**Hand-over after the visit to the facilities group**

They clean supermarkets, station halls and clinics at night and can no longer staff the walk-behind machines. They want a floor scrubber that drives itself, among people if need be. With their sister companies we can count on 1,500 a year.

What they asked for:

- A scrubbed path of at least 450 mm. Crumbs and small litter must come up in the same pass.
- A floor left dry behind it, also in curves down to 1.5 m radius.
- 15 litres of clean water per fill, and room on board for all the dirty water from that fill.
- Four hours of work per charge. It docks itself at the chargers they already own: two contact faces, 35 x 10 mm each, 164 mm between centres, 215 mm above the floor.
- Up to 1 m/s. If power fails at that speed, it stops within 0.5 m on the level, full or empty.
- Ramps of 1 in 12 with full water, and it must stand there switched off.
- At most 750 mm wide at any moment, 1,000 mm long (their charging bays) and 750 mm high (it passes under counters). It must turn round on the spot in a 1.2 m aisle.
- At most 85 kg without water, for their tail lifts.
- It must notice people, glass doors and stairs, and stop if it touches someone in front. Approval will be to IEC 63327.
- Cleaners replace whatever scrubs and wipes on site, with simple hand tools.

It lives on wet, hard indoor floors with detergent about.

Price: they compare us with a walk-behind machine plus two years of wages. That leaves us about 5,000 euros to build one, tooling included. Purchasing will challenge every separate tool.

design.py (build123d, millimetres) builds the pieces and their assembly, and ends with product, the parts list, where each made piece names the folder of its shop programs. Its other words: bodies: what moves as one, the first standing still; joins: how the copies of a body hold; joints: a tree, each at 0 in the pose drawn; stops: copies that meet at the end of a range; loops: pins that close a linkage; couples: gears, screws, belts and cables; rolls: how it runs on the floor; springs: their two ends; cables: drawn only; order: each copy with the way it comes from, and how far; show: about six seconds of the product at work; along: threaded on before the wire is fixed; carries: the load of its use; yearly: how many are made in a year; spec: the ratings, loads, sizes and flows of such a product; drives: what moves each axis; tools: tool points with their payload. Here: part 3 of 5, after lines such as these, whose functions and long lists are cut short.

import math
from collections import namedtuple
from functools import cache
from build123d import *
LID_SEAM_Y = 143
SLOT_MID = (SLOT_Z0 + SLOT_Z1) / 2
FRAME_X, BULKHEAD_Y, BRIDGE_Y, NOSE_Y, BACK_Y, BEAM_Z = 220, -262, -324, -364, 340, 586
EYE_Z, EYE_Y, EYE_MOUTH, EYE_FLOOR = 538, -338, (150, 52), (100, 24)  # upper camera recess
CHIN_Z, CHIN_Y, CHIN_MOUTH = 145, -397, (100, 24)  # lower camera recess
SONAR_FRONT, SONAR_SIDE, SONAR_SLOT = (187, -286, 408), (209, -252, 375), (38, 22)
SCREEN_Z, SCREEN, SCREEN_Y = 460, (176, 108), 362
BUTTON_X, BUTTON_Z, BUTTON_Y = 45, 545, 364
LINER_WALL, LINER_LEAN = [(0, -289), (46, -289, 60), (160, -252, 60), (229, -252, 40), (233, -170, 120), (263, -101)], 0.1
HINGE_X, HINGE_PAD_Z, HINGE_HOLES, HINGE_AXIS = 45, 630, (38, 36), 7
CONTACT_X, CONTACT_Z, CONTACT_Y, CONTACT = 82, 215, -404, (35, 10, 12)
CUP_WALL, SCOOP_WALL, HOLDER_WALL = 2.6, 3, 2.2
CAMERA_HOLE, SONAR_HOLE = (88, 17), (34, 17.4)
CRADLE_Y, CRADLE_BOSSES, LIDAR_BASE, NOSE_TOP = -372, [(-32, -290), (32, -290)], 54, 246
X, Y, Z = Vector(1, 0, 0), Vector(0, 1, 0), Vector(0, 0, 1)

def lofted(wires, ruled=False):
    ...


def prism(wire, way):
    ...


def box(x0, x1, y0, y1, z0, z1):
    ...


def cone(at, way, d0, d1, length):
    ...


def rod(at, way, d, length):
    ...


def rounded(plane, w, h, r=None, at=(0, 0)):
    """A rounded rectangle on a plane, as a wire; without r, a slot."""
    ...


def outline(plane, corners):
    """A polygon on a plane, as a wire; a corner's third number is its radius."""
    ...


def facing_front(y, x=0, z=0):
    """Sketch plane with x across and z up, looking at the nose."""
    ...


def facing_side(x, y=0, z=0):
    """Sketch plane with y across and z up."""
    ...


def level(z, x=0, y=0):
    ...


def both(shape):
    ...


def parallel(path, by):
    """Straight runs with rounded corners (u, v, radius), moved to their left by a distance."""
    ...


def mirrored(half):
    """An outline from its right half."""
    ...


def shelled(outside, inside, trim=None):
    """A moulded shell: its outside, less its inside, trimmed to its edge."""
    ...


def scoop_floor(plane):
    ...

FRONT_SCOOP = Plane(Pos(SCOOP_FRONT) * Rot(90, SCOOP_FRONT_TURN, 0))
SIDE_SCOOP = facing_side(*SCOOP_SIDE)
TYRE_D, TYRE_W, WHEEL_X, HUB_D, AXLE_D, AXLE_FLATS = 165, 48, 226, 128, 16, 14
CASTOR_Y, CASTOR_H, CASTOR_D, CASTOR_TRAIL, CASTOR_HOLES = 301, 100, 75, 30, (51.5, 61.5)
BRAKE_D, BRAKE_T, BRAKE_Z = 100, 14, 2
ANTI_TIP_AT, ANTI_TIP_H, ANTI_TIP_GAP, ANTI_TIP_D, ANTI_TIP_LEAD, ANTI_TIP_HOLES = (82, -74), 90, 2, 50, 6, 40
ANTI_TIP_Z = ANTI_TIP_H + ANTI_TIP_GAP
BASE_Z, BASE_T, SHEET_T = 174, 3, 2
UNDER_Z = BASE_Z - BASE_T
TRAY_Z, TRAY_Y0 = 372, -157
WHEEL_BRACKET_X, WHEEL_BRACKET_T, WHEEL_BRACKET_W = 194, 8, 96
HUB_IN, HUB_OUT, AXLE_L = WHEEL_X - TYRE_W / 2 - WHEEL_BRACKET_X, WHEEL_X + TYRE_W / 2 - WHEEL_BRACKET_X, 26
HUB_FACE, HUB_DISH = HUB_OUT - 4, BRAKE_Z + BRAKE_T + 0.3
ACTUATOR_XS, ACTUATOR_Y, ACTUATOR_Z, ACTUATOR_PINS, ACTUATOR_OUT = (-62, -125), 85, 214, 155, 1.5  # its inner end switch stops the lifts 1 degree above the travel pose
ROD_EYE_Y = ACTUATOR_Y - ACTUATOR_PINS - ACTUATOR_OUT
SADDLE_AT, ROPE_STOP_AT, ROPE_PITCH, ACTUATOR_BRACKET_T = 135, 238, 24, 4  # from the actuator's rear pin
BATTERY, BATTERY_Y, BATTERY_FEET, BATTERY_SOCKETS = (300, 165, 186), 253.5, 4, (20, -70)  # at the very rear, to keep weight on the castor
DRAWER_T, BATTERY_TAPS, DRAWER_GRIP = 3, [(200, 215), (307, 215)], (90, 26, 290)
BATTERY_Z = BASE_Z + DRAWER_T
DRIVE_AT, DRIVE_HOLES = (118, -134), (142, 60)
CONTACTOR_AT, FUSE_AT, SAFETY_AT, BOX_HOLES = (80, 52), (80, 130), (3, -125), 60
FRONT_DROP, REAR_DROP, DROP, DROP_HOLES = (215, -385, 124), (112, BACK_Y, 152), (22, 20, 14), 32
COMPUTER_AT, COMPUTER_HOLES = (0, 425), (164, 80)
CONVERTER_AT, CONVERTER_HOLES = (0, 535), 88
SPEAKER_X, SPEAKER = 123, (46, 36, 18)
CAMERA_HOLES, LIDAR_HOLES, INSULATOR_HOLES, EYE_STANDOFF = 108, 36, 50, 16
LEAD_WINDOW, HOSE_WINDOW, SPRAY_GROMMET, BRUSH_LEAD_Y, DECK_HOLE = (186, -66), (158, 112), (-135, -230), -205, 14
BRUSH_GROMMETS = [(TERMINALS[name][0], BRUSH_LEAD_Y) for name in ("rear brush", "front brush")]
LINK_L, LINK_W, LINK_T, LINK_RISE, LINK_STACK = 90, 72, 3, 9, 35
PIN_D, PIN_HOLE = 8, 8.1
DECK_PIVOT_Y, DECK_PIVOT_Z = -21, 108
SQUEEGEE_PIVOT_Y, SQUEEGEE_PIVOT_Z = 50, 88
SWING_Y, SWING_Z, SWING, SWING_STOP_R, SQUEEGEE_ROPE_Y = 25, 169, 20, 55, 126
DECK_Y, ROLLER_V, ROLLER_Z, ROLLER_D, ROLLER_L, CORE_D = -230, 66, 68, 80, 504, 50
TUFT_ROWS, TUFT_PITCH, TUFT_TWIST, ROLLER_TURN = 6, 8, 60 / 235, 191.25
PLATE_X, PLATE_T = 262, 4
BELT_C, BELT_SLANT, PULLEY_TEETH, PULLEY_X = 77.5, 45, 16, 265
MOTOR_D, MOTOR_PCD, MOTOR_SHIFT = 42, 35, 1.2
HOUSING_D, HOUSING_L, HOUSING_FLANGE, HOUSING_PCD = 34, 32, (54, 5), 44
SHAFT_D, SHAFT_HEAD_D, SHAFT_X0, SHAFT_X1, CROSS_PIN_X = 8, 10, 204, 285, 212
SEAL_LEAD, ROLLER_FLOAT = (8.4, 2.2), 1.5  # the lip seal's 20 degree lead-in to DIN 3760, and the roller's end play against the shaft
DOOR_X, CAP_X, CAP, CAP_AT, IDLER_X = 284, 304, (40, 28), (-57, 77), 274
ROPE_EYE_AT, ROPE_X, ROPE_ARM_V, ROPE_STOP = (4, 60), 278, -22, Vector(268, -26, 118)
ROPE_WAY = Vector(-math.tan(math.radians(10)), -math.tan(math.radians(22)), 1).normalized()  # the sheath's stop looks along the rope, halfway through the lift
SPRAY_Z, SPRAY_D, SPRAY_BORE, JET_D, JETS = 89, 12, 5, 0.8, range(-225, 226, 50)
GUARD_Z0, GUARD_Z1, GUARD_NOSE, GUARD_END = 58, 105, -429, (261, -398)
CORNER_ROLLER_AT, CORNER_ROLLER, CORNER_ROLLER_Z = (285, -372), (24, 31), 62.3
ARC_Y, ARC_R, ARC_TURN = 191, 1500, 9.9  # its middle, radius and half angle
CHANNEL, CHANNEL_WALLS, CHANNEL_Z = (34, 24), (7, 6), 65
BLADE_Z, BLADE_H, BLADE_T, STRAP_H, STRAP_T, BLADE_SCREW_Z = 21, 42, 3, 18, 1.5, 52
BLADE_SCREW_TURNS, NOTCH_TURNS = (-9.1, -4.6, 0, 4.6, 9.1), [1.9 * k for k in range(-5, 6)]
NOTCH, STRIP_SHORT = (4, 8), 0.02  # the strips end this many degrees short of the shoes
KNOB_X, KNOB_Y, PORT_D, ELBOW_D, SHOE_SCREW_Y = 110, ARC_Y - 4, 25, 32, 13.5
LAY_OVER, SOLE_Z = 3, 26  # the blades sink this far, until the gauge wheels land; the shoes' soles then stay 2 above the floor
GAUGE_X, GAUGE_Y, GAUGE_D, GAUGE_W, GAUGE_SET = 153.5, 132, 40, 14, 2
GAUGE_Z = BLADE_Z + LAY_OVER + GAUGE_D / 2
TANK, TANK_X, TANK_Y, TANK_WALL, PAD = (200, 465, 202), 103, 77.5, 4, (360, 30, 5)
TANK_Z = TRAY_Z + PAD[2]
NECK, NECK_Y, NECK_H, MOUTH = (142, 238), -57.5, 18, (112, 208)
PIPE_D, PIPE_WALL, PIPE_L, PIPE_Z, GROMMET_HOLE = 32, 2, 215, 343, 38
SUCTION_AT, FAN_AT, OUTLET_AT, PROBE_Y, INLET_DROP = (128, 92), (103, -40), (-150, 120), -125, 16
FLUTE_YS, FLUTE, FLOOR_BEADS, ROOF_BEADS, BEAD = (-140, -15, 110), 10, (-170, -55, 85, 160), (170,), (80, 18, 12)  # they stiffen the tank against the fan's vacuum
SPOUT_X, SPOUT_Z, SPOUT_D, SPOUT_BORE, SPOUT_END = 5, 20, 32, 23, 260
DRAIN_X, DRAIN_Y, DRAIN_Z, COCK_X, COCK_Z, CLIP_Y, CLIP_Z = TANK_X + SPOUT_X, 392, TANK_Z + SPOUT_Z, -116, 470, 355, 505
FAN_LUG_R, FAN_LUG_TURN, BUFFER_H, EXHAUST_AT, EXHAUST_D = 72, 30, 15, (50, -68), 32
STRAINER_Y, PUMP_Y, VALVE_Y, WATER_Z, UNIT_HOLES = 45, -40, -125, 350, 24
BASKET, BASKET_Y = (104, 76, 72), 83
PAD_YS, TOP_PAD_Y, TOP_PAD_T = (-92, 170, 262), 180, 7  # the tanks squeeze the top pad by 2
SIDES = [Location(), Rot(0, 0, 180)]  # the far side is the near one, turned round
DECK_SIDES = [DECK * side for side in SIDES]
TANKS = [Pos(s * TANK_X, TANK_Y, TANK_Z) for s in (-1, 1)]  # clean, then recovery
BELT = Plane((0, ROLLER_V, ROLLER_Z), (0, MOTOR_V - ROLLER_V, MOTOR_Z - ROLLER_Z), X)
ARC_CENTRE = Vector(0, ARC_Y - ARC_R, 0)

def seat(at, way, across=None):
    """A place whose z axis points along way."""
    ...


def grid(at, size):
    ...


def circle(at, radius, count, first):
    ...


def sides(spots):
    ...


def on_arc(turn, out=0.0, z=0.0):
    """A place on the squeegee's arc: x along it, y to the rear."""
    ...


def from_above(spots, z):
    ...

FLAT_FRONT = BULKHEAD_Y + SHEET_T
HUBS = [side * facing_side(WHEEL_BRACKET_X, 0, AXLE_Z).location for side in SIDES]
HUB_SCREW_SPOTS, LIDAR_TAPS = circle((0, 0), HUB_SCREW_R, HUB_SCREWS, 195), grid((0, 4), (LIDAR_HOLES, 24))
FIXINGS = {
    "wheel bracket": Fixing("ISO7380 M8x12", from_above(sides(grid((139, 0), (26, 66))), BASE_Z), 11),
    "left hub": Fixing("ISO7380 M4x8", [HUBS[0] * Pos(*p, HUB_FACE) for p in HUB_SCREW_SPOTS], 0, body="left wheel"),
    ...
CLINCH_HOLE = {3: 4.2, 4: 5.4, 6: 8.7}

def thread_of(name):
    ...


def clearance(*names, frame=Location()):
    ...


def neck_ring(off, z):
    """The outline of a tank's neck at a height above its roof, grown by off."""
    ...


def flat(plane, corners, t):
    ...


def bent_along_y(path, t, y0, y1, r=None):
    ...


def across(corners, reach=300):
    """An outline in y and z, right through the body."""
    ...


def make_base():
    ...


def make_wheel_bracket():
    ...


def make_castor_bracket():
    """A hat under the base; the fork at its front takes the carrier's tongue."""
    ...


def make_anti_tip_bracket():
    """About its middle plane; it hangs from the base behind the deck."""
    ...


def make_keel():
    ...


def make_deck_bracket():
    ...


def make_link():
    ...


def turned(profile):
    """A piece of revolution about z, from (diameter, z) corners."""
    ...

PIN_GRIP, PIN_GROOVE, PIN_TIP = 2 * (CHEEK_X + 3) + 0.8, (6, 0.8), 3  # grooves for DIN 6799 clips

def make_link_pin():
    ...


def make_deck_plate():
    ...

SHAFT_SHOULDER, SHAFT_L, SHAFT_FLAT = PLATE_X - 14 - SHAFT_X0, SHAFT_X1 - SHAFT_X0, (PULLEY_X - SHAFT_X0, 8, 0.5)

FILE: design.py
# ================================================================ squeegee
def swept_round(corners, turn=ARC_TURN):
    """A section in (rearward offset, z), carried round the squeegee's arc."""
    return Solid.revolve(Face(outline(facing_side(0), corners).moved(on_arc(turn))), 2 * turn, Axis(ARC_CENTRE, Z))


def channel_section():
    (w, h), (leg, roof), top = CHANNEL, CHANNEL_WALLS, CHANNEL_Z
    return mirrored([(w / 2 - leg, top - roof), (w / 2 - leg, top - h), (w / 2, top - h), (w / 2, top)])


def make_squeegee_channel():
    with BuildPart() as channel:
        add(swept_round(channel_section()))
        add([rod((0, ARC_Y, CHANNEL_Z), -Z, PORT_D, CHANNEL_WALLS[1]), cone((0, ARC_Y, CHANNEL_Z - CHANNEL_WALLS[1]), -Z, PORT_D, 0, 0.3 * PORT_D),
             *both(rod((KNOB_X, KNOB_Y, CHANNEL_Z + 1), -Z, 6, CHANNEL_WALLS[1] + 2))], mode=Mode.SUBTRACT)
        add([rod((0, 0, 0), -Z, 4, 12).moved(p) for n in ("rear blade", "front blade") for p in FIXINGS[n].seats], mode=Mode.SUBTRACT)
        add([rod((0, 0, 0), -Z, d, depth).moved(p) for p in FIXINGS["shoe"].seats for d, depth in ((4, 14), (3.3, 16))], mode=Mode.SUBTRACT)
    return channel.part


def arc_strip(side, out, t, z0, h):
    a, b = side * out, side * (out + t)
    with BuildPart() as strip:
        add(swept_round([(a, z0), (b, z0), (b, z0 + h), (a, z0 + h)], ARC_TURN - STRIP_SHORT))
        add(clearance("rear blade" if side > 0 else "front blade"), mode=Mode.SUBTRACT)
    return strip.part


def make_rear_blade():
    return arc_strip(1, CHANNEL[0] / 2, BLADE_T, BLADE_Z, BLADE_H)


def make_front_blade():
    with BuildPart() as blade:
        add(arc_strip(-1, CHANNEL[0] / 2, BLADE_T, BLADE_Z, BLADE_H))
        add([box(-NOTCH[0] / 2, NOTCH[0] / 2, -5, 5, -1, NOTCH[1]).moved(on_arc(t, -CHANNEL[0] / 2, BLADE_Z)) for t in NOTCH_TURNS], mode=Mode.SUBTRACT)  # the slurry comes in here
    return blade.part


def make_rear_strap():
    return arc_strip(1, CHANNEL[0] / 2 + BLADE_T, STRAP_T, BLADE_SCREW_Z - STRAP_H / 2, STRAP_H)


def make_front_strap():
    return arc_strip(-1, CHANNEL[0] / 2 + BLADE_T, STRAP_T, BLADE_SCREW_Z - STRAP_H / 2, STRAP_H)


def shoe_forms(side):
    """A rubber end for the channel: a wall that closes it, and a flat wing; thin lips under both wipe the floor and lead the water in."""
    lips = [[(-1, -20), (2, -20), (2, 20), (-1, 20)], parallel([(1, -19.5), (44, -48)], 1) + parallel([(1, -19.5), (44, -48)], -1)[::-1]]
    with BuildPart() as shoe:
        add(flat(facing_side(-1), [(-22, SOLE_Z), (22, SOLE_Z), (22, CHANNEL_Z, 3), (-22, CHANNEL_Z, 3)], 5))
        add(flat(level(SOLE_Z), [(-1, -52), (47, -51, 3), (39, 34, 3), (-1, 35)], 4))
        add(flat(level(SOLE_Z), [(-1, -2), (29, -1, 2), (27, 29, 2), (-1, 30)], 7))
        add([flat(facing_front(y + 1.5), [(0, SOLE_Z + 1), (11, SOLE_Z + 1), (9, SOLE_Z + 9), (4, 46), (0, 46)], 3) for y in (-20, 20)])
        add(flat(level(SOLE_Z + 1), [(0, -4), (12, -3.8, 3.5), (12, 3.8, 3.5), (0, 4)], BLADE_SCREW_Z - SOLE_Z))
        add([flat(level(BLADE_Z), lip, SOLE_Z - BLADE_Z + 1) for lip in lips])
        add([rod((-2, k * SHOE_SCREW_Y, BLADE_SCREW_Z + 6), X, 4.5, 7) for k in (-1, 1)], mode=Mode.SUBTRACT)
        if side < 0:
            mirror(about=Plane.YZ, mode=Mode.REPLACE)
    return shoe.part, box(*sorted((0, -side * 40)), -90, 70, -10, 100), None


def make_left_shoe():
    return shelled(*shoe_forms(1))


def make_right_shoe():
    return shelled(*shoe_forms(-1))


# ================================================================ tanks; each is about the middle of its floor
@cache
def tank_body(inset):
    """The mould parts at the height of the recovery tank's spout."""
    (w, length, h), (bead_l, bead_r, bead_h) = TANK, BEAD
    x, y = w / 2, length / 2
    flutes = [c for v in FLUTE_YS for c in ((x, v - 40, 30), (x - FLUTE, v - 15, 30), (x - FLUTE, v + 15, 30), (x, v + 40, 30))]
    ring = mirrored([(x, -y, 35), *flutes, (x, y, 65)])
    parting = Face(outline(level(SPOUT_Z), parallel([ring[-1][:2], *ring, ring[0][:2]], inset)[1:-1]))
    with BuildPart() as bead:
        with BuildSketch():
            SlotCenterToCenter(bead_l, 2 * (bead_r + inset))
            split(bisect_by=Plane.XZ)
        revolve(axis=Axis.X)
    with BuildPart() as body:
        extrude(parting, amount=h - SPOUT_Z - inset, dir=Z, taper=1)
        extrude(parting, amount=SPOUT_Z - inset, dir=-Z, taper=1)
        fillet(body.faces().sort_by(Axis.Z)[0].edges() + body.faces().sort_by(Axis.Z)[-1].edges(), 10 - inset)
        for ys, end, z, turn in ((FLOOR_BEADS, 0, bead_h - bead_r, 0), (ROOF_BEADS, -1, h + bead_r - bead_h, 180)):
            add([Pos(0, v, z) * Rot(turn - 90, 0, 0) * bead.part for v in ys], mode=Mode.SUBTRACT)
            fillet([edge for wire in body.faces().filter_by(Plane.XY).sort_by(Axis.Z)[end].inner_wires() for edge in wire.edges()], 8 - inset)
        extrude(Face(rounded(level(h - inset, 0, NECK_Y), NECK[0] - 2 * inset, NECK[1] - 2 * inset, 34 - inset)), amount=NECK_H, dir=Z, taper=2)
        fillet(body.faces().sort_by(Axis.Z)[-1].edges(), 7 - inset)
        roof = body.faces().filter_by(Plane.XY).sort_by(Axis.Z)[-2]
        fillet(roof.inner_wires().sort_by(SortBy.LENGTH)[-1].edges(), 3 + inset)
    return body.part


@cache
def spouted_body(inset):
    y = TANK[1] / 2
    with BuildPart() as body:
        add(tank_body(inset))
        add(rod((SPOUT_X, y - 20, SPOUT_Z), Y, SPOUT_D - 2 * inset, SPOUT_END - y + 20 - inset))
        fillet([edge for edge in body.edges(Select.NEW) if edge.center().Y < y + 1], 3 + inset)
        fillet(body.faces().sort_by(Axis.Y)[-1].edges(), 6 - inset)
    return body.part


def in_tank(at):
    return at[0] - math.copysign(TANK_X, at[0]), at[1] - TANK_Y


RECOVERY_PORTS = [(in_tank(SUCTION_AT), GROMMET_HOLE), (in_tank(FAN_AT), GROMMET_HOLE)]
CLEAN_PORTS = [(in_tank(OUTLET_AT), 16)]
PROBE_PORT = (0, PROBE_Y - TANK_Y), 16
VENT = Vector(-NECK[0] / 2, NECK_Y, TANK[2] + 12.2), X, 2  # in the neck, so that it overflows into the splash cover
SPOUT = Vector(SPOUT_X, SPOUT_END, SPOUT_Z), -Y, SPOUT_BORE


def tank(body, floor_ports, drilled):
    with BuildPart() as piece:
        add(body(0))
        add(body(TANK_WALL), mode=Mode.SUBTRACT)
        add(prism(rounded(level(TANK[2] + NECK_H - 6, 0, NECK_Y), *MOUTH, 20), Z * 8), mode=Mode.SUBTRACT)
        add([rod((*at, -1), Z, d, 7) for at, d in floor_ports] + [rod((*PROBE_PORT[0], TANK[2] + 1), -Z, PROBE_PORT[1], 7), rod(*drilled, 8)], mode=Mode.SUBTRACT)
    return piece.part


def make_clean_tank():
    return tank(tank_body, CLEAN_PORTS, VENT)


def make_recovery_tank():
    return tank(spouted_body, RECOVERY_PORTS, SPOUT)


def cap_plug(inset, z0, z1):
    """The cap's tapered plug, from one height to another; z = 0 under its flange."""
    w, length = MOUTH[0] - 3.8 - 2 * inset, MOUTH[1] - 3.8 - 2 * inset
    return lofted([rounded(level(z), w + 0.1 * z, length + 0.1 * z, 18.1 - inset + 0.05 * z) for z in (z0, z1)], True)


@cache
def tank_cap_forms():
    """A dished plug with a grip across it."""
    with BuildPart() as outside:
        add([cap_plug(0, -14, 0.5), prism(rounded(level(0), MOUTH[0] + 20, MOUTH[1] + 20, 30), Z * 4)])
    with BuildPart() as inside:
        add(cap_plug(2.5, -11.5, 5))
        add(lofted([rounded(level(z), 130, t, 0.5) for z, t in ((-12, 2.4), (2, 2))], True), mode=Mode.SUBTRACT)
    return outside.part, inside.part, box(-110, 110, -160, 160, -60, 2.5)


def make_tank_cap():
    return shelled(*tank_cap_forms())


def make_cap_gasket():
    """Foam tape round the plug: the tank's mouth squeezes it by a third, and it swells out under the mouth."""
    return shelled(cap_plug(-3, -10.5, -0.5), cap_plug(0, -11, 0))


def make_neck_gasket():
    """A foam ring round a neck; the splash cover squeezes it by a third."""
    return shelled(*(lofted([neck_ring(off, z) for z in span], True) for off, span in ((3, (2.8, 10.8)), (0, (2, 12)))))


def make_tank_pad():
    with BuildPart() as pad:
        with BuildSketch():
            RectangleRounded(*PAD[:2], 4)
        extrude(amount=PAD[2])
    return pad.part


def make_top_pad():
    with BuildPart() as pad:
        with BuildSketch():
            RectangleRounded(230, PAD[1], 4)
        extrude(amount=TOP_PAD_T)
    return pad.part


def make_standpipe():
    return turned([(PIPE_D - 2 * PIPE_WALL, 0), (PIPE_D, 0), (PIPE_D, PIPE_L), (PIPE_D - 2 * PIPE_WALL, PIPE_L)])


@cache
def basket_forms():
    """z = 0 on the standpipe's end, which its sleeve hangs on."""
    w, length, h = BASKET
    x, y, floor = TANK_X - SUCTION_AT[0], BASKET_Y - SUCTION_AT[1], 12 - h

    def tub(inset, top):
        return lofted([rounded(level(z, x, y), w - 2 * inset - less, length - 2 * inset - less, 12 - inset) for z, less in ((floor + inset, 3), (top, 0))], True)
    with BuildPart() as outside:
        add(tub(0, 13))
        add([cone((0, 0, floor - 1), Z, PIPE_D + 1.5, PIPE_D + 0.3, 1 - floor), rod((0, 0, -1), Z, PIPE_D - 2 * PIPE_WALL, 5)], mode=Mode.SUBTRACT)
        add([prism(rounded(level(floor - 1, -45, y + v), 44, 2.5, 1), Z * 4) for v in range(-27, 28, 6)], mode=Mode.SUBTRACT)
    with BuildPart() as inside:
        add(tub(2, 14))
        add(cone((0, 0, floor), Z, PIPE_D + 5.5, PIPE_D + 4.3, 2 - floor), mode=Mode.SUBTRACT)
    return outside.part, inside.part, box(-130, 80, -90, 80, -110, 12)


def make_basket():
    return shelled(*basket_forms())


# ================================================================ standard parts
BUTTON_HEADS, CAP_HEADS = {3: 5.7, 4: 7.6, 5: 9.5, 6: 10.5, 8: 14}, {4: 7, 6: 10, 8: 13}
CLINCH_BODIES, NUTS = {3: (6.3, 1.5), 4: (7.9, 2), 6: (11, 4)}, {5: (8, 4.7), 6: (10, 5.2), 8: (13, 6.8), 16: (24, 14.8)}


def hexagon(flats, z0, z1):
    with BuildPart() as bar:
        with BuildSketch(level(z0)):
            RegularPolygon(flats / 2, 6, major_radius=False)
        extrude(amount=z1 - z0)
    return bar.part


def sleeve(bore, d, z0, z1):
    return turned([(bore, z0), (d, z0), (d, z1), (bore, z1)])


@cache
def make_screw(name):
    kind, d, length = name.split()[0], thread_of(name), float(name.split("x")[1])
    shank = [(0, -length), (0.8 * d, -length), (d, 0.12 * d - length)]
    if kind == "ISO7380":
        head, top = BUTTON_HEADS[d], 0.55 * d
        profile = shank + [(d, 0), (head, 0), (head, 0.15 * top), (0.9 * head, 0.4 * top), (0.42 * head, top)]
    elif kind == "ISO4762":
        head, top = CAP_HEADS[d], d
        profile = shank + [(d, 0), (head, 0), (head, 0.9 * top), (0.9 * head, top)]
    elif kind == "ISO10642":
        top, profile = 0, shank + [(d, -0.62 * d), (2.24 * d, 0)]
    elif kind == "DIN464":
        return turned(shank + [(d, 0), (2 * d, 0), (2 * d, 1.5 * d), (4 * d, 1.5 * d), (4 * d, 2.4 * d), (0, 2.4 * d)])
    elif kind == "ISO4026":
        top, profile = 0, shank + [(d, 0)]
    else:
        top = 0.83 * d
        profile = [(0, -length), (0.2 * d, -length), (d, 0.8 * d - length), (d, 0), (1.9 * d, 0), (1.9 * d, 0.48 * d), (1.27 * d, top)]
    with BuildPart() as screw:
        add(turned(profile + [(0, top)]))
        add(hexagon(0.6 * d, top - 0.35 * d, top), mode=Mode.SUBTRACT)
    return screw.part


@cache
def make_nut(name):
    kind, d = name.split()[0], thread_of(name)
    if kind == "CLINCH":
        (body, h), shank = CLINCH_BODIES[d], CLINCH_HOLE[d]
        return turned([(d, -0.9), (shank, -0.9), (shank, 0), (body, 0), (body, h), (d, h)])
    if kind == "STANDOFF":
        return sleeve(d, CLINCH_HOLE[d], 0, float(name.split("x")[1]))
    if kind == "INSERT":
        return sleeve(d, d + 1, -float(name.split("x")[1]), 0)
    flats, h = NUTS[d][0], d / 2 if kind == "ISO4035" else NUTS[d][1]
    with BuildPart() as nut:
        add(hexagon(flats, 0, h))
        if kind == "ISO7040":
            add(cone((0, 0, h), Z, 0.94 * flats, 0.8 * flats, 0.3 * d))
        Cylinder(d / 2, 50, mode=Mode.SUBTRACT)
    return nut.part


def make_clip(groove=6, d=12):
    with BuildPart() as clip:
        add(sleeve(groove, d, 0, 0.7))
        add(flat(level(0), [(0, 0.4 - groove / 2), (7, -0.4 - groove / 2), (7, groove / 2 + 0.4), (0, groove / 2 - 0.4)], 0.7), mode=Mode.SUBTRACT)
    return clip.part

def make_circlip():
    with BuildPart() as clip:
        add([sleeve(7.6, 10.4, 0, 0.8), box(-3.3, 3.3, -6.6, -3.8, 0, 0.8)])
        add([box(-0.9, 0.9, -8, 0, 0, 0.8), *both(rod((2.1, -5.4, 0), Z, 1.2, 0.8))], mode=Mode.SUBTRACT)
    return clip.part


def make_inner_ring():
    return sleeve(8, 12.5, 0, 7)


def make_outer_ring():
    return sleeve(12.7, 22, 0, 7)


def make_shaft_seal():
    return turned([(13, 0), (21.2, 0), (22.2, 0.7), (22.2, 7), (18.6, 7), (18.6, 2), (14.2, 2), (14.2, 6.6), (13.2, 6.6), (9.6, 5), (12.8, 2)])


def make_cross_pin():
    return turned([(0, 0), (3.2, 0), (4, 0.4), (4, 19.6), (3.2, 20), (0, 20)])


def make_link_bush():
    return turned([(PIN_D + 0.06, -4.5), (9.1, -4.5), (10.04, -3.7), (10.04, 0), (15, 0), (15, 1), (PIN_D + 0.06, 1)])


def make_eye_spacer():
    return sleeve(6.4, 12, 0, 10)


ROLLER_PIN_GRIP = GUARD_Z1 - GUARD_Z0 + 0.5


def make_roller_pin():
    z = -ROLLER_PIN_GRIP
    return turned([(0, z - 3), (5, z - 3), (6, z - 2.5), (6, z - 0.8), (5, z - 0.8), (5, z), (6, z), (6, 0), (10, 0), (10, 1.5), (9, 2), (0, 2)])


def make_star_knob():
    with BuildPart() as knob:
        with BuildSketch(level(10)) as star:
            Circle(16)
            with PolarLocations(18, 7):
                Circle(4.8, mode=Mode.SUBTRACT)
            fillet(star.vertices(), 1.9)
        extrude(amount=11)
        add([rod((0, 0, 0), Z, 12, 10), rod((0, 0, 0), -Z, 6, 12)])
    return knob.part


def make_buffer():
    return turned([(4, 0), (15, 0), (15, BUFFER_H), (4, BUFFER_H), (4, BUFFER_H - 5), (0, BUFFER_H - 5), (0, 5), (4, 5)])


def make_grommet(hole=20, bore=15, wall=SHEET_T):
    lip = hole + 5
    return turned([(bore, 2), (lip - 2, 2), (lip, 0), (hole, 0), (hole, -wall), (hole + 2.4, -wall), (hole - 1, -wall - 2), (bore, -wall - 2)])


BELT_PITCH, BELT_W, PULLEY_HUB, PULLEY_FLANGE, PULLEY_FACE = 5, 9, (16, 7.5), (29, 1.2), 10.3  # HTD 5M
PITCH_R = PULLEY_TEETH * BELT_PITCH / (2 * math.pi)
LAND_R, TEETH_Z = PITCH_R - 0.57, PULLEY_HUB[1] + PULLEY_FLANGE[1]
GROOVE_R = LAND_R - 0.5


def make_pulley():
    with BuildPart() as pulley:
        with BuildSketch(level(TEETH_Z)):
            Circle(LAND_R)
            with PolarLocations(GROOVE_R, PULLEY_TEETH):
                Circle(1.7, mode=Mode.SUBTRACT)
        extrude(amount=PULLEY_FACE)
        add([rod((0, 0, 0), Z, *PULLEY_HUB), *(rod((0, 0, z), Z, *PULLEY_FLANGE) for z in (PULLEY_HUB[1], TEETH_Z + PULLEY_FACE))])
        add([rod((0, 0, 0), Z, SHAFT_D, 30), rod((0, 0, PULLEY_HUB[1] / 2), X, 4, 10)], mode=Mode.SUBTRACT)
    return pulley.part


def make_belt():
    root, step = GROOVE_R, 360 / PULLEY_TEETH
    run = [(k + 0.5) * BELT_PITCH for k in range(int(BELT_C / BELT_PITCH))]
    teeth = [(u, s * root) for u in run for s in (-1, 1)] + [p for p in circle((0, 0), root, PULLEY_TEETH, step / 2) if p[0] < 0]
    teeth += [p for p in circle((BELT_C, 0), root, PULLEY_TEETH, 0) if p[0] > BELT_C - 0.1]
    with BuildPart() as belt:
        with BuildSketch():
            with Locations((BELT_C / 2, 0)):
                SlotCenterToCenter(BELT_C, 2 * PITCH_R + 2.3)
                SlotCenterToCenter(BELT_C, 2 * LAND_R, mode=Mode.SUBTRACT)
            with Locations(*teeth):
                Circle(1.5)
        extrude(amount=BELT_W / 2, both=True)
    return belt.part


def make_rope_eye():
    """A swaged eye; the rope leaves along x."""
    with BuildPart() as eye:
        add([rod((0, 0, -2), Z, 16, 4), box(0, 14, -3, 3, -2, 2), cone((14, 0, 0), X, 4, 3.4, 8)])
        Cylinder(3.2, 10, mode=Mode.SUBTRACT)
    return eye.part


def make_rope_stud():
    with BuildPart() as stud:
        add([rod((0, 0, 0), -Z, 5, 10), hexagon(8, 0, 4), cone((0, 0, 4), Z, 5, 4, 12)])
    return stud.part


SHEATH_SEAT, ADJUSTER_TIP = 9, -10


def make_adjuster():
    with BuildPart() as adjuster:
        add([rod((0, 0, 5), -Z, 6, 5 - ADJUSTER_TIP), hexagon(9, 5, 8), rod((0, 0, 8), Z, 8, 7)])
        add([rod((0, 0, ADJUSTER_TIP), Z, 2.8, 30), rod((0, 0, SHEATH_SEAT), Z, 5.2, 6)], mode=Mode.SUBTRACT)
    return adjuster.part


# ================================================================ bought units
def make_hub_stator():
    """z = 0 on its collar, which bears on the wheel bracket."""
    with BuildPart() as stator:
        add(turned([(7.5, -AXLE_L), (AXLE_D, -AXLE_L), (AXLE_D, 0), (24, 0), (24, BRAKE_Z), (17, BRAKE_Z), (17, HUB_DISH + 5.2), (104, HUB_DISH + 5.2), (104, HUB_FACE - 10.2), (17, HUB_FACE - 10.2),
                    (17, HUB_FACE - 3), (0, HUB_FACE - 3), (0, -10), (7.5, -10)]))
        add(both(box(AXLE_FLATS / 2, 10, -10, 10, -AXLE_L, 0)), mode=Mode.SUBTRACT)
    return stator.part


def make_wheel_brake():
    """Fast on the axle; its springs clamp a disc that turns with the rotor, until its coil is fed. Its inside is not drawn"""
    return turned([(17, BRAKE_Z), (BRAKE_D - 3, BRAKE_Z), (BRAKE_D, BRAKE_Z + 1.5), (BRAKE_D, BRAKE_Z + BRAKE_T), (17, BRAKE_Z + BRAKE_T)])


def make_hub_rotor():
    with BuildPart() as rotor:
        add(turned([(17.1, HUB_DISH), (BRAKE_D + 3, HUB_DISH), (BRAKE_D + 5, HUB_IN + 4), (HUB_D - 6, HUB_IN + 4), (HUB_D - 4, HUB_IN + 1), (HUB_D, HUB_IN + 1), (HUB_D, HUB_OUT - 1), (HUB_D - 4, HUB_OUT - 1),
                    (HUB_D - 6, HUB_FACE), (92, HUB_FACE), (80, HUB_FACE + 2), (0, HUB_FACE + 2), (0, HUB_FACE - 2.5), (17.1, HUB_FACE - 2.5), (17.1, HUB_FACE - 10), (105, HUB_FACE - 10),
                    (105, HUB_DISH + 5), (17.1, HUB_DISH + 5)]))
        add([rod((*p, HUB_FACE), -Z, 4, 9) for p in HUB_SCREW_SPOTS], mode=Mode.SUBTRACT)
    return rotor.part


def make_tyre():
    with BuildPart() as tyre:
        with BuildSketch(Plane.XZ):
            add(Face(outline(Plane.XY, [(HUB_D / 2, HUB_IN), (TYRE_D / 2, HUB_IN, 11), (TYRE_D / 2, HUB_OUT, 11), (HUB_D / 2, HUB_OUT)])))
        revolve(axis=Axis.Z)
        with Locations((0, 0, (HUB_IN + HUB_OUT) / 2)), PolarLocations(TYRE_D / 2, 18):
            Box(4, 2.5, TYRE_W, mode=Mode.SUBTRACT)
    return tyre.part


def make_castor_plate():
    with BuildPart() as plate:
        add([prism(rounded(level(0), 67, 77, 6), -Z * 2.5), turned([(0, -2.5), (36, -2.5), (46, -6.9), (10, -6.9), (10, -14.2), (15, -14.2), (10, -16.6), (0, -16.6)])])
        add([rod((*p, 0), -Z, 8.2, 2.5) for p in grid((0, 0), CASTOR_HOLES)], mode=Mode.SUBTRACT)
    return plate.part


CASTOR_AXLE = Vector(0, CASTOR_TRAIL, CASTOR_D / 2 - CASTOR_H)


def make_castor_fork():
    _, y, z = CASTOR_AXLE
    with BuildPart() as fork:
        add(bent_along_y([(-17.25, -80), (-17.25, -12.75), (17.25, -12.75), (17.25, -80)], 2.5, -25, 45))
        add(across([(-25, -11), (-25, -22, 6), (y - 6, z - 11, 9), (y + 13, z - 11, 9), (25, -20, 6), (25, -11)]), mode=Mode.INTERSECT)
        add([cone((0, 0, -11.5), Z, 50, 46, 4.5), rod(CASTOR_AXLE - X * 18, X, 8, 36), *both(rod(CASTOR_AXLE + X * 18, X, 14, 5))])
        Cylinder(5.1, 40, mode=Mode.SUBTRACT)
    return fork.part


def make_castor_wheel():
    half = [(8.2, 15.8), (18, 15.8), (18, 5), (50, 5), (56, 12.5), (CASTOR_D - 6, 12.5), (CASTOR_D, 9)]
    return turned([(d, -z) for d, z in half] + half[::-1])


ANTI_TIP_AXLE = Vector(0, -ANTI_TIP_LEAD, ANTI_TIP_D / 2 - ANTI_TIP_H)


def make_anti_tip_fork():
    """z = 0 on its plate; the fork's stem slides in the spring can."""
    _, y, z = ANTI_TIP_AXLE
    with BuildPart() as fork:
        add(bent_along_y([(-11.5, z - 12), (-11.5, -36), (11.5, -36), (11.5, z - 12)], 2, -16, 14))
        add(across([(-14, -34), (y - 9, z - 9, 8), (y + 9, z - 9, 8), (13, -40), (13, -34)]), mode=Mode.INTERSECT)
        add([prism(rounded(level(0), ANTI_TIP_HOLES + 16, 30, 5), -Z * 3), rod((0, 0, 0), -Z, 25, 25), rod((0, 0, 0), -Z, 14, 36), rod(ANTI_TIP_AXLE - X * 13.5, X, 8, 27)])
        add([rod((k * ANTI_TIP_HOLES / 2, 0, 0), -Z, 6.6, 3) for k in (-1, 1)], mode=Mode.SUBTRACT)
    return fork.part


def small_wheel(bore, d, width):
    half = [(bore, width / 2), (d / 2, width / 2), (d / 2 + 2, width / 2 - 1), (d - 5, width / 2 - 1), (d, width / 2 - 3)]
    return turned([(across, -z) for across, z in half] + half[::-1])


def make_anti_tip_wheel():
    return small_wheel(8.2, ANTI_TIP_D, 20.6)


def make_gauge_wheel():
    return small_wheel(10.2, GAUGE_D, GAUGE_W - 2.4)


def make_gauge_hub():
    half = [(6.4, GAUGE_W / 2), (14, GAUGE_W / 2), (14, GAUGE_W / 2 - 1), (10, GAUGE_W / 2 - 1)]
    return turned([(d, -z) for d, z in half] + half[::-1])


ACTUATOR_OFFSET, ACTUATOR_TUBE_L, ACTUATOR_CAN_L = 38, 138, 102


def make_actuator_housing():
    """The rear pin lies along y and the rod along z."""
    with BuildPart() as housing:
        add(prism(rounded(level(14, -ACTUATOR_OFFSET / 2), ACTUATOR_OFFSET + 44, 44), Z * 30))
        add([rod((0, -10, 0), Y, 20, 20), box(-10, 10, -10, 10, 0, 14), rod((0, 0, 44), Z, 33, ACTUATOR_TUBE_L - 44), rod((0, 0, ACTUATOR_TUBE_L - 14), Z, 36, 14),
             rod((-ACTUATOR_OFFSET, 0, 44), Z, 34, ACTUATOR_CAN_L - 44)])
        add([rod((0, -10, 0), Y, 6.4, 20), rod((0, 0, 42), Z, 20.3, ACTUATOR_TUBE_L)], mode=Mode.SUBTRACT)
    return housing.part


def make_actuator_rod():
    with BuildPart() as ram:
        add([rod((0, 0, 44), Z, 20, ACTUATOR_PINS - 54), box(-8, 8, -10, 10, ACTUATOR_PINS - 10, ACTUATOR_PINS + 10)])
        add(rod((0, -10, ACTUATOR_PINS), Y, 6.4, 20), mode=Mode.SUBTRACT)
    return ram.part


MOTOR_L = 125


def make_motor_case():
    """z = 0 on the gearbox's face."""
    with BuildPart() as case:
        add(turned([(SHAFT_D + 0.1, 2.5), (18, 2.5), (18, 0), (MOTOR_D, 0), (MOTOR_D, -36), (MOTOR_D - 2, -36), (MOTOR_D - 2, -38), (MOTOR_D, -38), (MOTOR_D, 3 - MOTOR_L), (MOTOR_D - 6, -MOTOR_L),
                    (0, -MOTOR_L), (0, -20.1), (14.2, -20.1), (14.2, -13.9), (SHAFT_D + 0.1, -13.9)]))
        add([rod((*p, 0), -Z, 4, 8) for p in circle((0, 0), MOTOR_PCD / 2, 4, 0)], mode=Mode.SUBTRACT)
    return case.part


def make_motor_shaft():
    end = SHAFT_X1 - PLATE_X
    with BuildPart() as shaft:
        add(turned([(0, -20), (14, -20), (14, -14), (SHAFT_D, -14), (SHAFT_D, end - 0.5), (SHAFT_D - 1, end), (0, end)]))
        add(box(SHAFT_D / 2 - SHAFT_FLAT[2], 10, -5, 5, PULLEY_X - PLATE_X, end), mode=Mode.SUBTRACT)
    return shaft.part


def make_roller():
    """The core of a cylindrical brush; its drive socket is at +z."""
    half, socket, mouth = ROLLER_L / 2, SHAFT_X0 - ROLLER_FLOAT, PLATE_X - HOUSING_L - 5
    with BuildPart() as roller:
        add(turned([(0, -IDLER_X - 7), (SHAFT_D, -IDLER_X - 7), (SHAFT_D, -IDLER_X), (12, -IDLER_X), (12, -half), (CORE_D, -half), (CORE_D, half), (40, half), (40, mouth),
                    (SHAFT_HEAD_D + 0.2, mouth), (SHAFT_HEAD_D + 0.2, socket), (0, socket)]))
        add(box(-11, 11, -2.1, 2.1, CROSS_PIN_X - 6, half), mode=Mode.SUBTRACT)
    return roller.part


@cache
def make_bristle_row():
    """One chevron of tufts."""
    spots = [TUFT_PITCH * (k + 0.5) - ROLLER_L / 2 for k in range(ROLLER_L // TUFT_PITCH)]
    tuft = flat(facing_front(0).offset(-4), [(CORE_D / 2, -2), (ROLLER_D / 2 - 0.2, -2.8), (ROLLER_D / 2 - 0.2, 2.8), (CORE_D / 2, 2)], 8)
    with BuildPart() as row:
        with Locations(*(Pos(0, 0, z) * Rot(0, 0, TUFT_TWIST * abs(z)) for z in spots)):
            add(tuft)
    return row.part


HINGE_W, HINGE_LEAF, KNUCKLE_D = 51, 25, 10


def hinge_leaf(side, spans):
    """About the hinge's axis, which lies along x."""
    with BuildPart() as leaf:
        add(box(-HINGE_W / 2, HINGE_W / 2, *sorted((side * 5.3, side * HINGE_LEAF)), -HINGE_AXIS, 4 - HINGE_AXIS))
        for x0, x1 in spans:
            add([rod((x0, 0, 0), X, KNUCKLE_D, x1 - x0), box(x0, x1, *sorted((0, side * 6)), -HINGE_AXIS, 4 - HINGE_AXIS)])
        add([rod((k * HINGE_HOLES[0] / 2, side * HINGE_HOLES[1] / 2, 0), -Z, 5.3, 10) for k in (-1, 1)], mode=Mode.SUBTRACT)
    return leaf.part


def make_hinge_base():
    with BuildPart() as leaf:
        add([hinge_leaf(1, [(-HINGE_W / 2, -8.1), (8.1, HINGE_W / 2)]), rod((-10, 0, 0), X, 5, 20)])
    return leaf.part


def make_hinge_flap():
    with BuildPart() as leaf:
        add([hinge_leaf(-1, [(-8, 8)]), box(-8, 8, 0, HINGE_AXIS - 4, 0, 8)])  # the lug stops it upright
        add(rod((-10, 0, 0), X, 5.05, 20), mode=Mode.SUBTRACT)
    return leaf.part


def cased(size, plate, holes, hole_d, *extras):
    """An electrical unit: a rounded case on a 2 mm plate with fixing holes, and its sockets or fins."""
    with BuildPart() as unit:
        add([prism(rounded(level(0), *size[:2], 4), Z * size[2]), prism(rounded(level(0), *plate, 2), Z * 2), *extras])
        add([rod((*p, 0), Z, hole_d, 2) for p in holes], mode=Mode.SUBTRACT)
    return unit.part


def make_battery():
    (w, length, h), (grip_w, grip_h, grip_z) = BATTERY, DRAWER_GRIP
    with BuildPart() as pack:
        add([prism(rounded(level(BATTERY_FEET), w, length, 8), Z * h), *(prism(rounded(level(0, s * 120), 24, length - 16, 3), Z * BATTERY_FEET) for s in (-1, 1))])
        add([box(x - 16, x + 16, -length / 2 - 12, 0, 146, 166) for x in BATTERY_SOCKETS])
        add(prism(rounded(facing_front(length / 2, 0, grip_z + 8 - BATTERY_Z), grip_w + 10, grip_h + 20, 8), -Y * 14), mode=Mode.SUBTRACT)
        add([rod(*tap, 6, 12) for tap in battery_taps()], mode=Mode.SUBTRACT)
    return pack.part


def battery_taps():
    return [((s * BATTERY[0] / 2, y - BATTERY_Y, z - BATTERY_Z), -X * s) for s in (1, -1) for y, z in BATTERY_TAPS]


def make_servo_drive():
    return cased((128, 92, 30), (DRIVE_HOLES[0] + 10, 92), grid((0, 0), DRIVE_HOLES), 4.5, *(box(x - 9, x + 9, y - 6, y + 6, 30, 36) for x, y in ((-50, 30), (40, 30), (0, -30))), box(-48, -28, 40, 50, 15, 30))


def make_contactor():
    return cased((44, 46, 52), (20, BOX_HOLES + 10), [(0, k * BOX_HOLES / 2) for k in (-1, 1)], 4.5, box(-14, 14, -8, 8, 52, 56))


def make_fuse_box():
    return cased((46, 48, 34), (20, BOX_HOLES + 10), [(0, k * BOX_HOLES / 2) for k in (-1, 1)], 4.5, box(-18, 18, -16, 16, 34, 38))


def make_safety_controller():
    return cased((60, 48, 30), (20, BOX_HOLES + 10), [(0, k * BOX_HOLES / 2) for k in (-1, 1)], 4.5, box(-27, 15, -20, 20, 30, 34))


def make_computer():
    fins = [box(x - 1, x + 1, -46, 46, 36, 45) for x in range(-66, 67, 12)]
    return cased((144, 94, 36), (COMPUTER_HOLES[0] + 10, 94), grid((0, 0), COMPUTER_HOLES), 4.5, *fins, box(-75, 75, -42, 42, 14, 30), box(-50, 50, -50, 50, 14, 30))


def make_converter():
    fins = [box(-32, 32, y - 1, y + 1, 22, 28) for y in range(-21, 22, 7)]
    return cased((76, 56, 22), (CONVERTER_HOLES + 10, 18), [(k * CONVERTER_HOLES / 2, 0) for k in (-1, 1)], 4.5, *fins)


def make_speaker():
    """z = 0 on its adhesive gasket."""
    w, h, depth = SPEAKER
    with BuildPart() as speaker:
        add(prism(rounded(level(0), w, h, 4), -Z * depth))
        add(lofted([rounded(level(-5), 16, 8), rounded(level(0), w - 8, h - 8)], True), mode=Mode.SUBTRACT)
    return speaker.part


def make_camera():
    with BuildPart() as camera:
        add([prism(rounded(level(0), 90, 25), Z * 25), prism(rounded(level(0), CAMERA_HOLES + 8, 10, 3), Z * 2)])
        add([rod((k * CAMERA_HOLES / 2, 0, 0), Z, 3.4, 2) for k in (-1, 1)] + [rod((x, 0, 23), Z, 9, 2) for x in (-32, -12, 14, 32)], mode=Mode.SUBTRACT)
    return camera.part


def make_lidar():
    with BuildPart() as lidar:
        add(prism(rounded(level(0), LIDAR_BASE, LIDAR_BASE, 18), Z * 35))
        add(turned([(0, 35), (48, 35), (48, 36), (51, 36), (51, 49.5), (48, 51), (0, 51)]))
        add([rod((*p, 0), Z, 3, 7) for p in LIDAR_TAPS], mode=Mode.SUBTRACT)
    return lidar.part


SONAR_PITCH, SONAR_CAN, SONAR_DEPTH, RANGE_DEPTH = 16.8, (16, 9), 14, 12


def make_sonar_body():
    with BuildPart() as body:
        add(prism(rounded(level(0), SONAR_HOLE[0] + 2.4, SONAR_HOLE[1] + 3), -Z * SONAR_DEPTH))
    return body.part


def make_sonar_can():
    d, h = SONAR_CAN
    return turned([(0, 0), (d, 0), (d, h - 0.6), (d - 1.2, h), (d - 3, h), (d - 3.6, h - 0.6), (0, h - 0.6)])


def make_range_sensor():
    with BuildPart() as sensor:
        add(prism(rounded(level(0), 24, 20, 2), -Z * RANGE_DEPTH))
        add([rod((k * 4, 0, 0), -Z, 6, 1.5) for k in (-1, 1)], mode=Mode.SUBTRACT)
    return sensor.part


def make_drop_sensor():
    """z = 0 on its back; it looks along -y."""
    with BuildPart() as sensor:
        add(cased(DROP, (DROP_HOLES + 8, 8), [(k * DROP_HOLES / 2, 0) for k in (-1, 1)], 3.4))
        add([rod((k * 3.6, -DROP[1] / 2, DROP[2] / 2), Y, 6, 1.5) for k in (-1, 1)], mode=Mode.SUBTRACT)
    return sensor.part


def make_screen():
    with BuildPart() as screen:
        add([prism(rounded(level(0), *SCREEN, 5.5), Z * 5), prism(rounded(level(0), SCREEN[0] - 26, SCREEN[1] - 26, 4), -Z * 17)])
        add(prism(rounded(level(4.6), SCREEN[0] - 21, SCREEN[1] - 21, 1), Z), mode=Mode.SUBTRACT)
    return screen.part


SWITCH_DEPTH = 40


def make_switch_body():
    return turned([(0, -SWITCH_DEPTH), (19, -SWITCH_DEPTH), (19, -14), (22, -14), (22, 0), (29.5, 0), (29.5, 8), (28, 9), (16, 9), (16, -3), (18, -3), (18, -6), (0, -6)])


def make_switch_nut():
    return sleeve(22, 29, -6, 0)


def make_stop_head():
    return turned([(0, -6), (18, -6), (18, -3), (16, -3), (16, 14), (22, 14), (22, 18), (40, 22), (40, 29), (33, 34), (18, 36), (0, 36)])


def make_switch_key():
    with BuildPart() as key:
        add([rod((0, 0, -6), Z, 18, 3), rod((0, 0, -6), Z, 16, 18), flat(facing_front(1), mirrored([(4, 12), (4, 17), (10, 21, 2), (10, 36, 6)]), 2)])
    return key.part


def barbs(length):
    """Hose tails for 6 mm hose, either way along y, under the tray."""
    return [cone((0, 0, WATER_Z - TRAY_Z + SHEET_T), Y * s, 11, 7, length) for s in (-1, 1)]


def water_unit(size, below, reach):
    """z = 0 on its tapped top face."""
    with BuildPart() as unit:
        add([prism(rounded(level(0), *size[:2], 5), -Z * size[2]), turned([(0, -size[2]), *((d, -size[2] - z) for d, z in below)]), *barbs(reach)])
        add([rod((k * UNIT_HOLES / 2, 0, 0), -Z, 4, 8) for k in (-1, 1)] + [rod((0, -reach, WATER_Z - TRAY_Z + SHEET_T), Y, 5, 2 * reach)], mode=Mode.SUBTRACT)
    return unit.part


STRAINER_REACH, PUMP_REACH, VALVE_REACH = 32, 35, 30


def make_strainer():
    return water_unit((38, 40, 30), [(36, 0), (34, 40), (26, 46), (0, 46)], STRAINER_REACH)


def make_pump():
    return water_unit((44, 46, 40), [(40, 0), (40, 12), (36, 12), (36, 66), (32, 68), (0, 68)], PUMP_REACH)


def make_valve():
    return water_unit((36, 36, 30), [(12, 0), (12, 3), (30, 3), (30, 33), (0, 33)], VALVE_REACH)


FAN_TOP, FAN_BODY, FAN_MOTOR, EXHAUST_Z = TRAY_Z - SHEET_T - BUFFER_H, (120, 58), (84, 92), UNDER_Z + 1


def make_fan():
    """z = 0 on its lugs; the standpipe enters the rubber cuff above, and the muffler leads the damp air down through the base."""
    (d, h), (motor, depth), socket = FAN_BODY, FAN_MOTOR, PIPE_Z - FAN_TOP
    out = Vector(EXHAUST_AT) - Vector(FAN_AT)
    foot = out + Z * (EXHAUST_Z - FAN_TOP)
    with BuildPart() as fan:
        add(turned([(0, 10), (42, 10), (42, -4), (d - 12, -4), (d, -10), (d, -h), (motor, -h - 4), (motor, -depth), (0, -depth)]))
        add([box(0, FAN_LUG_R + 7, -8, 8, -4, 0).rotate(Axis.Z, FAN_LUG_TURN + 120 * k) for k in range(3)] + [rod(foot, Z, EXHAUST_D, -14 - foot.Z)])
        add([rod((0, 0, socket), Z, PIPE_D, 30), rod((0, 0, -50), Z, PIPE_D - 2 * PIPE_WALL, 54), rod((0, 0, -35), out, 26, out.length), rod(foot, Z, EXHAUST_D - 4, -18 - foot.Z),
             *(rod((*p, -4), Z, 4.5, 4) for p in circle((0, 0), FAN_LUG_R, 3, FAN_LUG_TURN))], mode=Mode.SUBTRACT)
    return fan.part


def make_float_valve():
    """z = 0 on the standpipe's end; the ball hangs in a cage under the inlet. The mesh over the cage's windows is not drawn"""
    bore, off = PIPE_D - 2 * PIPE_WALL, 39
    with BuildPart() as valve:
        add([rod((0, 0, -18), Z, 38, 18), prism(rounded(level(0, 0, off / 2), 42, off + 42, 20.7), Z * 18), rod((0, off, -66), Z, 42, 66)])
        add([rod((0, 0, -18), Z, PIPE_D + 0.1, 18), rod((0, 0, 0), Z, bore, 10), prism(rounded(level(2, 0, off / 2), 36, off + 36, 17.7), Z * 14), rod((0, off, -2), Z, bore, 6), rod((0, off, -64), Z, 38, 62),
             box(-25, 0, off - 9, off + 9, -58, -8), box(-9, 9, off, off + 25, -58, -8)], mode=Mode.SUBTRACT)
        with Locations((0, off, -47.2)):
            Sphere(17)
    return valve.part


def make_return_bend():
    """z = 0 on the basket's sleeve; it turns the slurry down into the basket."""
    radius, bore = 20, PIPE_D - 2 * PIPE_WALL
    with BuildPart() as bend:
        with BuildSketch():
            Circle(PIPE_D / 2)
            Circle(bore / 2, mode=Mode.SUBTRACT)
        revolve(axis=Axis((-radius, 0, 0), -Y), revolution_arc=180)
        add([sleeve(bore, PIPE_D, -24, 0).translate(-X * 2 * radius), turned([(bore, 0), (PIPE_D + 3.2, 0), (PIPE_D + 3.4, -12), (42, -12), (42, 0), (PIPE_D - 1, 2), (bore + 1, 2)])])
    return bend.part


def elbow(d, bore, rise, reach, tail, *extras):
    """A hose elbow that stands on z = 0 and turns to +x; tail: its outside and bore there."""
    with BuildPart() as fitting:
        add([rod((0, 0, 0), Z, d, rise + d / 2 + 1), rod((0, 0, rise), X, tail[0], reach), *extras])
        add([rod((0, 0, -30), Z, bore, rise + 30 + bore / 2 + 0.5), rod((0, 0, rise), X, tail[1], reach)], mode=Mode.SUBTRACT)
    return fitting.part


SUCTION_RISE, SUCTION_REACH, SUCTION_TURN, OUTLET_REACH, SPRAY_RISE, SPRAY_REACH = 26, 40, -15, 26, 13, 21


def make_suction_elbow():
    """Its flange stays on the carrier; its soft end stands through it and seals on the channel's roof."""
    return elbow(33, PORT_D, SUCTION_RISE, SUCTION_REACH, (PIPE_D, PORT_D), turned([(0, -3.5), (ELBOW_D - 2, -3.5), (ELBOW_D, -2.5), (ELBOW_D, 0), (42, 0), (42, 3), (0, 3)]))


def make_outlet_elbow():
    """A stop cock, which is shut before the strainer is opened; its lever faces the side frame's window."""
    rise = TANK_Z - 2 - WATER_Z
    return elbow(14, 6, rise, OUTLET_REACH, (7, 4.5), rod((0, 0, 0), -Z, 10, 9), rod((0, 0, 0), Z, 18, 2), rod((0, 0, rise), Y, 9, 14), box(-16, 5, 14, 18, rise - 4, rise + 4))


def make_spray_elbow():
    return elbow(9, 3, SPRAY_RISE, SPRAY_REACH, (7, 2.5), rod((0, 0, 0), -Z, 5, 3.5))


DRAIN_SOCKET_Y, DRAIN_TAIL, DRAIN_HOSE = 317, 42, (31, 25)


def make_drain_tail():  # its worm clip is not drawn
    return elbow(40, SPOUT_D - 0.4, DRAIN_Y - DRAIN_SOCKET_Y, DRAIN_TAIL, DRAIN_HOSE)


def make_drain_cock():
    """z = 0 on the tip of its tail."""
    d, bore = DRAIN_HOSE
    with BuildPart() as cock:
        add([turned([(0, 0), (d, 0), (d, 22), (32, 22), (32, 44), (42, 48), (42, 80), (32, 84), (32, 98), (0, 98)]), rod((0, 0, 64), Y, 16, 27), box(-30, 12, 27, 33, 58, 70)])
        add(rod((0, 0, 0), Z, bore, 100), mode=Mode.SUBTRACT)
    return cock.part


def make_hose_clip():
    """z = 0 on its foot."""
    reach = DRAIN_Y - CLIP_Y
    with BuildPart() as clip:
        add([box(-8, 8, -8, 8, 0, reach), rod((0, -8, reach), Y, 37, 16)])
        add([rod((0, -8, reach), Y, 32, 16), box(-15.3, 15.3, -8, 8, reach, reach + 20), rod((0, 0, 0), Z, 6, 12)], mode=Mode.SUBTRACT)
    return clip.part


def make_level_probe():
    return turned([(0, -185), (8, -185), (10, -183), (10, 0), (22, 0), (22, 8), (20, 10), (0, 10)])


# ================================================================ places
def both_ways(plane):
    """A place on the left side, and its mirror image on the right."""
    o, x, z = plane.origin, plane.x_dir, plane.z_dir
    return [plane.location, seat((-o.X, o.Y, o.Z), (-z.X, z.Y, z.Z), (x.X, -x.Y, -x.Z))]


def spot(place, *local):
    return (place * Pos(*local)).position if local else place.position


def way_of(place, local=Z):
    return spot(place, *local) - place.position


def screw_places(name):
    return [place for f in FIXINGS.values() if f.screw == name for place in f.seats]


def nut_places(name):
    turn = Rot(180, 0, 0) if name.startswith(("CLINCH", "ISO")) else Location()
    return [place * Pos(0, 0, -f.grip) * turn for f in FIXINGS.values() if f.nut == name for place in f.seats]


def behind_grille():
    start, end = (Vector(*corner[:2], SLOT_MID) for corner in LINER_WALL[1:3])
    along = (end - start).normalized()
    out = along.cross(Z)
    return Plane(start + along * (SPEAKER_X - start.X) / along.X - out * CUP_WALL, along, out + Z * LINER_LEAN)


CASTOR = Pos(0, CASTOR_Y, CASTOR_H)
ANTI_TIPS = [Pos(x, y, ANTI_TIP_Z) for x, y in sides([ANTI_TIP_AT])]
GAUGES = [seat((x, GAUGE_Y, GAUGE_Z), X) for x in (GAUGE_X + GAUGE_W / 2, -GAUGE_X - GAUGE_W / 2)]
DROPS = [seat(at, Y, -X) for at in sides([FRONT_DROP]) + sides([REAR_DROP])]
SPEAKERS = both_ways(behind_grille())
DECK_LINKS = [Pos(0, DECK_PIVOT_Y, DECK_PIVOT_Z + k * LINK_STACK) * Rot(0, 0, 180) * Rot(LINK_RISE, 0, 0) for k in (0, 1)]
SQUEEGEE_LINKS = [Pos(0, SQUEEGEE_PIVOT_Y, SQUEEGEE_PIVOT_Z + k * LINK_STACK) * Rot(LINK_RISE, 0, 0) for k in (0, 1)]
LINKS = DECK_LINKS + SQUEEGEE_LINKS
PIVOTS = [spot(link, 0, y, 0) for link in LINKS for y in (0, LINK_L)]  # for each link: its root, then its tip
DRIVES = [side * BELT.location for side in DECK_SIDES]  # the rear roller's, then the front roller's
SPINDLES = [drive * Rot(0, 0, ROLLER_TURN) for drive in DRIVES]
MOTORS = [drive * Pos(BELT_C, 0, 0) for drive in DRIVES]
MOTOR_SHAFTS = [motor * Rot(0, 0, -BELT_SLANT) for motor in MOTORS]  # with the set screw upwards, between two of the motor's screws
PULLEYS = [axis * Pos(0, 0, PULLEY_X) for axis in SPINDLES + MOTOR_SHAFTS]
BEARINGS = [spindle * Pos(0, 0, z) for spindle in SPINDLES for z in (PLATE_X - 14, PLATE_X - 7, -IDLER_X - 7)]
CORNERS = [Pos(x, y, GUARD_Z1) for x, y in sides([CORNER_ROLLER_AT])]
ACTUATORS = [seat((x, ACTUATOR_Y, ACTUATOR_Z), -Y, X * s) for x, s in zip(ACTUATOR_XS, (-1, 1))]
ROPE_STARTS = [(ACTUATOR_XS[0], ACTUATOR_Z + ROPE_PITCH / 2), (ACTUATOR_XS[0], ACTUATOR_Z - ROPE_PITCH / 2), (ACTUATOR_XS[1], ACTUATOR_Z + ROPE_PITCH / 2)]
ROD_EYES = [seat((x, ROD_EYE_Y, z), Z, -Y) for x, z in ROPE_STARTS]
DECK_EYES = [side * seat((ROPE_X, *ROPE_EYE_AT), X, (0, ROPE_STOP.Y - ROPE_EYE_AT[0], ROPE_STOP.Z - ROPE_EYE_AT[1])) for side in DECK_SIDES]
ADJUSTERS = [*(seat((x, ACTUATOR_Y - ROPE_STOP_AT - ACTUATOR_BRACKET_T / 2, z), -Y) for x, z in ROPE_STARTS), *(side * seat(ROPE_STOP, ROPE_WAY) for side in DECK_SIDES), Pos(0, SQUEEGEE_ROPE_Y, SWING_Z)]
ADJUSTER_NUTS = ADJUSTERS + [place * Pos(0, 0, -t) * Rot(180, 0, 0) for place, t in zip(ADJUSTERS, (4, 4, 4, 4, 4, 3))]
ROPE_STUD = Pos(0, SQUEEGEE_ROPE_Y, CHANNEL_Z + 3)
SUCTION_ELBOW = Pos(0, ARC_Y, CHANNEL_Z + 3) * Rot(0, 0, SUCTION_TURN)
SPRAY_ELBOW = DECK_SIDES[1] * Pos(0, 0, SPRAY_Z + SPRAY_D / 2)
CAPS = [place * Pos(0, NECK_Y, TANK[2] + NECK_H) for place in TANKS]
PROBES = [place * Pos(*PROBE_PORT[0], TANK[2]) for place in TANKS]
PIPES = [Pos(*SUCTION_AT, PIPE_Z - INLET_DROP), Pos(*FAN_AT, PIPE_Z)]
OUTLET, DRAIN_TAIL_AT = seat((*OUTLET_AT, TANK_Z - 2), -Z, -Y), seat((DRAIN_X, DRAIN_SOCKET_Y, DRAIN_Z), Y, -Z)
HINGES = [Pos(s * HINGE_X, LID_SEAM_Y, HINGE_PAD_Z + HINGE_AXIS) for s in (-1, 1)]
CAMERAS = [facing_front(BRIDGE_Y + EYE_STANDOFF + 2, z=EYE_Z).location, facing_front(NOSE_Y, z=CHIN_Z).location]
CAMERA_WINDOWS = [facing_front(y + CUP_WALL + 2, z=z).location for y, z in ((EYE_Y, EYE_Z), (CHIN_Y, CHIN_Z))]
SONARS = both_ways(facing_front(SONAR_FRONT[1], SONAR_FRONT[0], SONAR_FRONT[2]).offset(-CUP_WALL)) + both_ways(facing_side(*SONAR_SIDE).offset(-HOLDER_WALL))
SCOOP_FLOORS = both_ways(scoop_floor(FRONT_SCOOP)) + both_ways(scoop_floor(SIDE_SCOOP))
CONTACTS = [facing_front(NOSE_Y, x, z).location for x, z in sides([(CONTACT_X, CONTACT_Z)])]
SWITCHES = [seat((s * BUTTON_X, BUTTON_Y, BUTTON_Z), Y, -X) for s in (-1, 1)]  # stop button, then key


def on_bulkhead(at, y=FLAT_FRONT):
    return seat((at[0], y, at[1]), Y, -X)


if __name__ == "__main__":
    assembly = Compound(children=[
        Location() * make_base(),  # Base-1
        *[place * make_grommet(25, 20, BASE_T) for place in from_above(sides([LEAD_WINDOW]), BASE_Z)],  # Base grommet
        *[place * make_grommet(DECK_HOLE, 5, BASE_T) for place in from_above(BRUSH_GROMMETS, BASE_Z)],  # Brush lead grommet
        Pos(*SPRAY_GROMMET, BASE_Z) * make_grommet(DECK_HOLE, 9, BASE_T),  # Hose grommet-1
        *[side * make_wheel_bracket() for side in SIDES],  # Wheel bracket
        *[hub * make_hub_stator() for hub in HUBS],  # Hub stator
        *[hub * make_wheel_brake() for hub in HUBS],  # Wheel brake
        *[hub * make_hub_rotor() for hub in HUBS],  # Hub rotor
        *[hub * make_tyre() for hub in HUBS],  # Tyre
        *[hub * Pos(0, 0, -WHEEL_BRACKET_T) * Rot(180, 0, 0) * make_nut("ISO4032 M16x1.5") for hub in HUBS],  # Axle nut
        Location() * make_castor_bracket(),  # Castor bracket-1
        CASTOR * make_castor_plate(),  # Castor plate-1
        CASTOR * make_castor_fork(),  # Castor fork-1
        CASTOR * seat(CASTOR_AXLE, X) * make_castor_wheel(),  # Castor wheel-1
        *[Pos(x, 0, 0) * make_anti_tip_bracket() for x, _ in sides([ANTI_TIP_AT])],  # Anti-tip bracket
        *[place * make_anti_tip_fork() for place in ANTI_TIPS],  # Anti-tip fork
        *[place * seat(ANTI_TIP_AXLE, X) * make_anti_tip_wheel() for place in ANTI_TIPS],  # Anti-tip wheel
        Location() * make_keel(),  # Keel-1
        *[link * make_link() for link in LINKS],  # Link
        *[seat(p + X * s * LINK_W / 2, X * s) * make_link_bush() for p in PIVOTS for s in (-1, 1)],  # Link bush

        *[seat(p, X) * make_link_pin() for p in PIVOTS],  # Link pin
        *[seat(p + X * s * (PIN_GRIP / 2 + 0.05), X * s, Z) * make_clip() for p in PIVOTS for s in (-1, 1)],  # Pin clip
        Location() * make_deck_bracket(),  # Deck bracket-1
        *[side * make_deck_plate() for side in DECK_SIDES],  # Deck plate
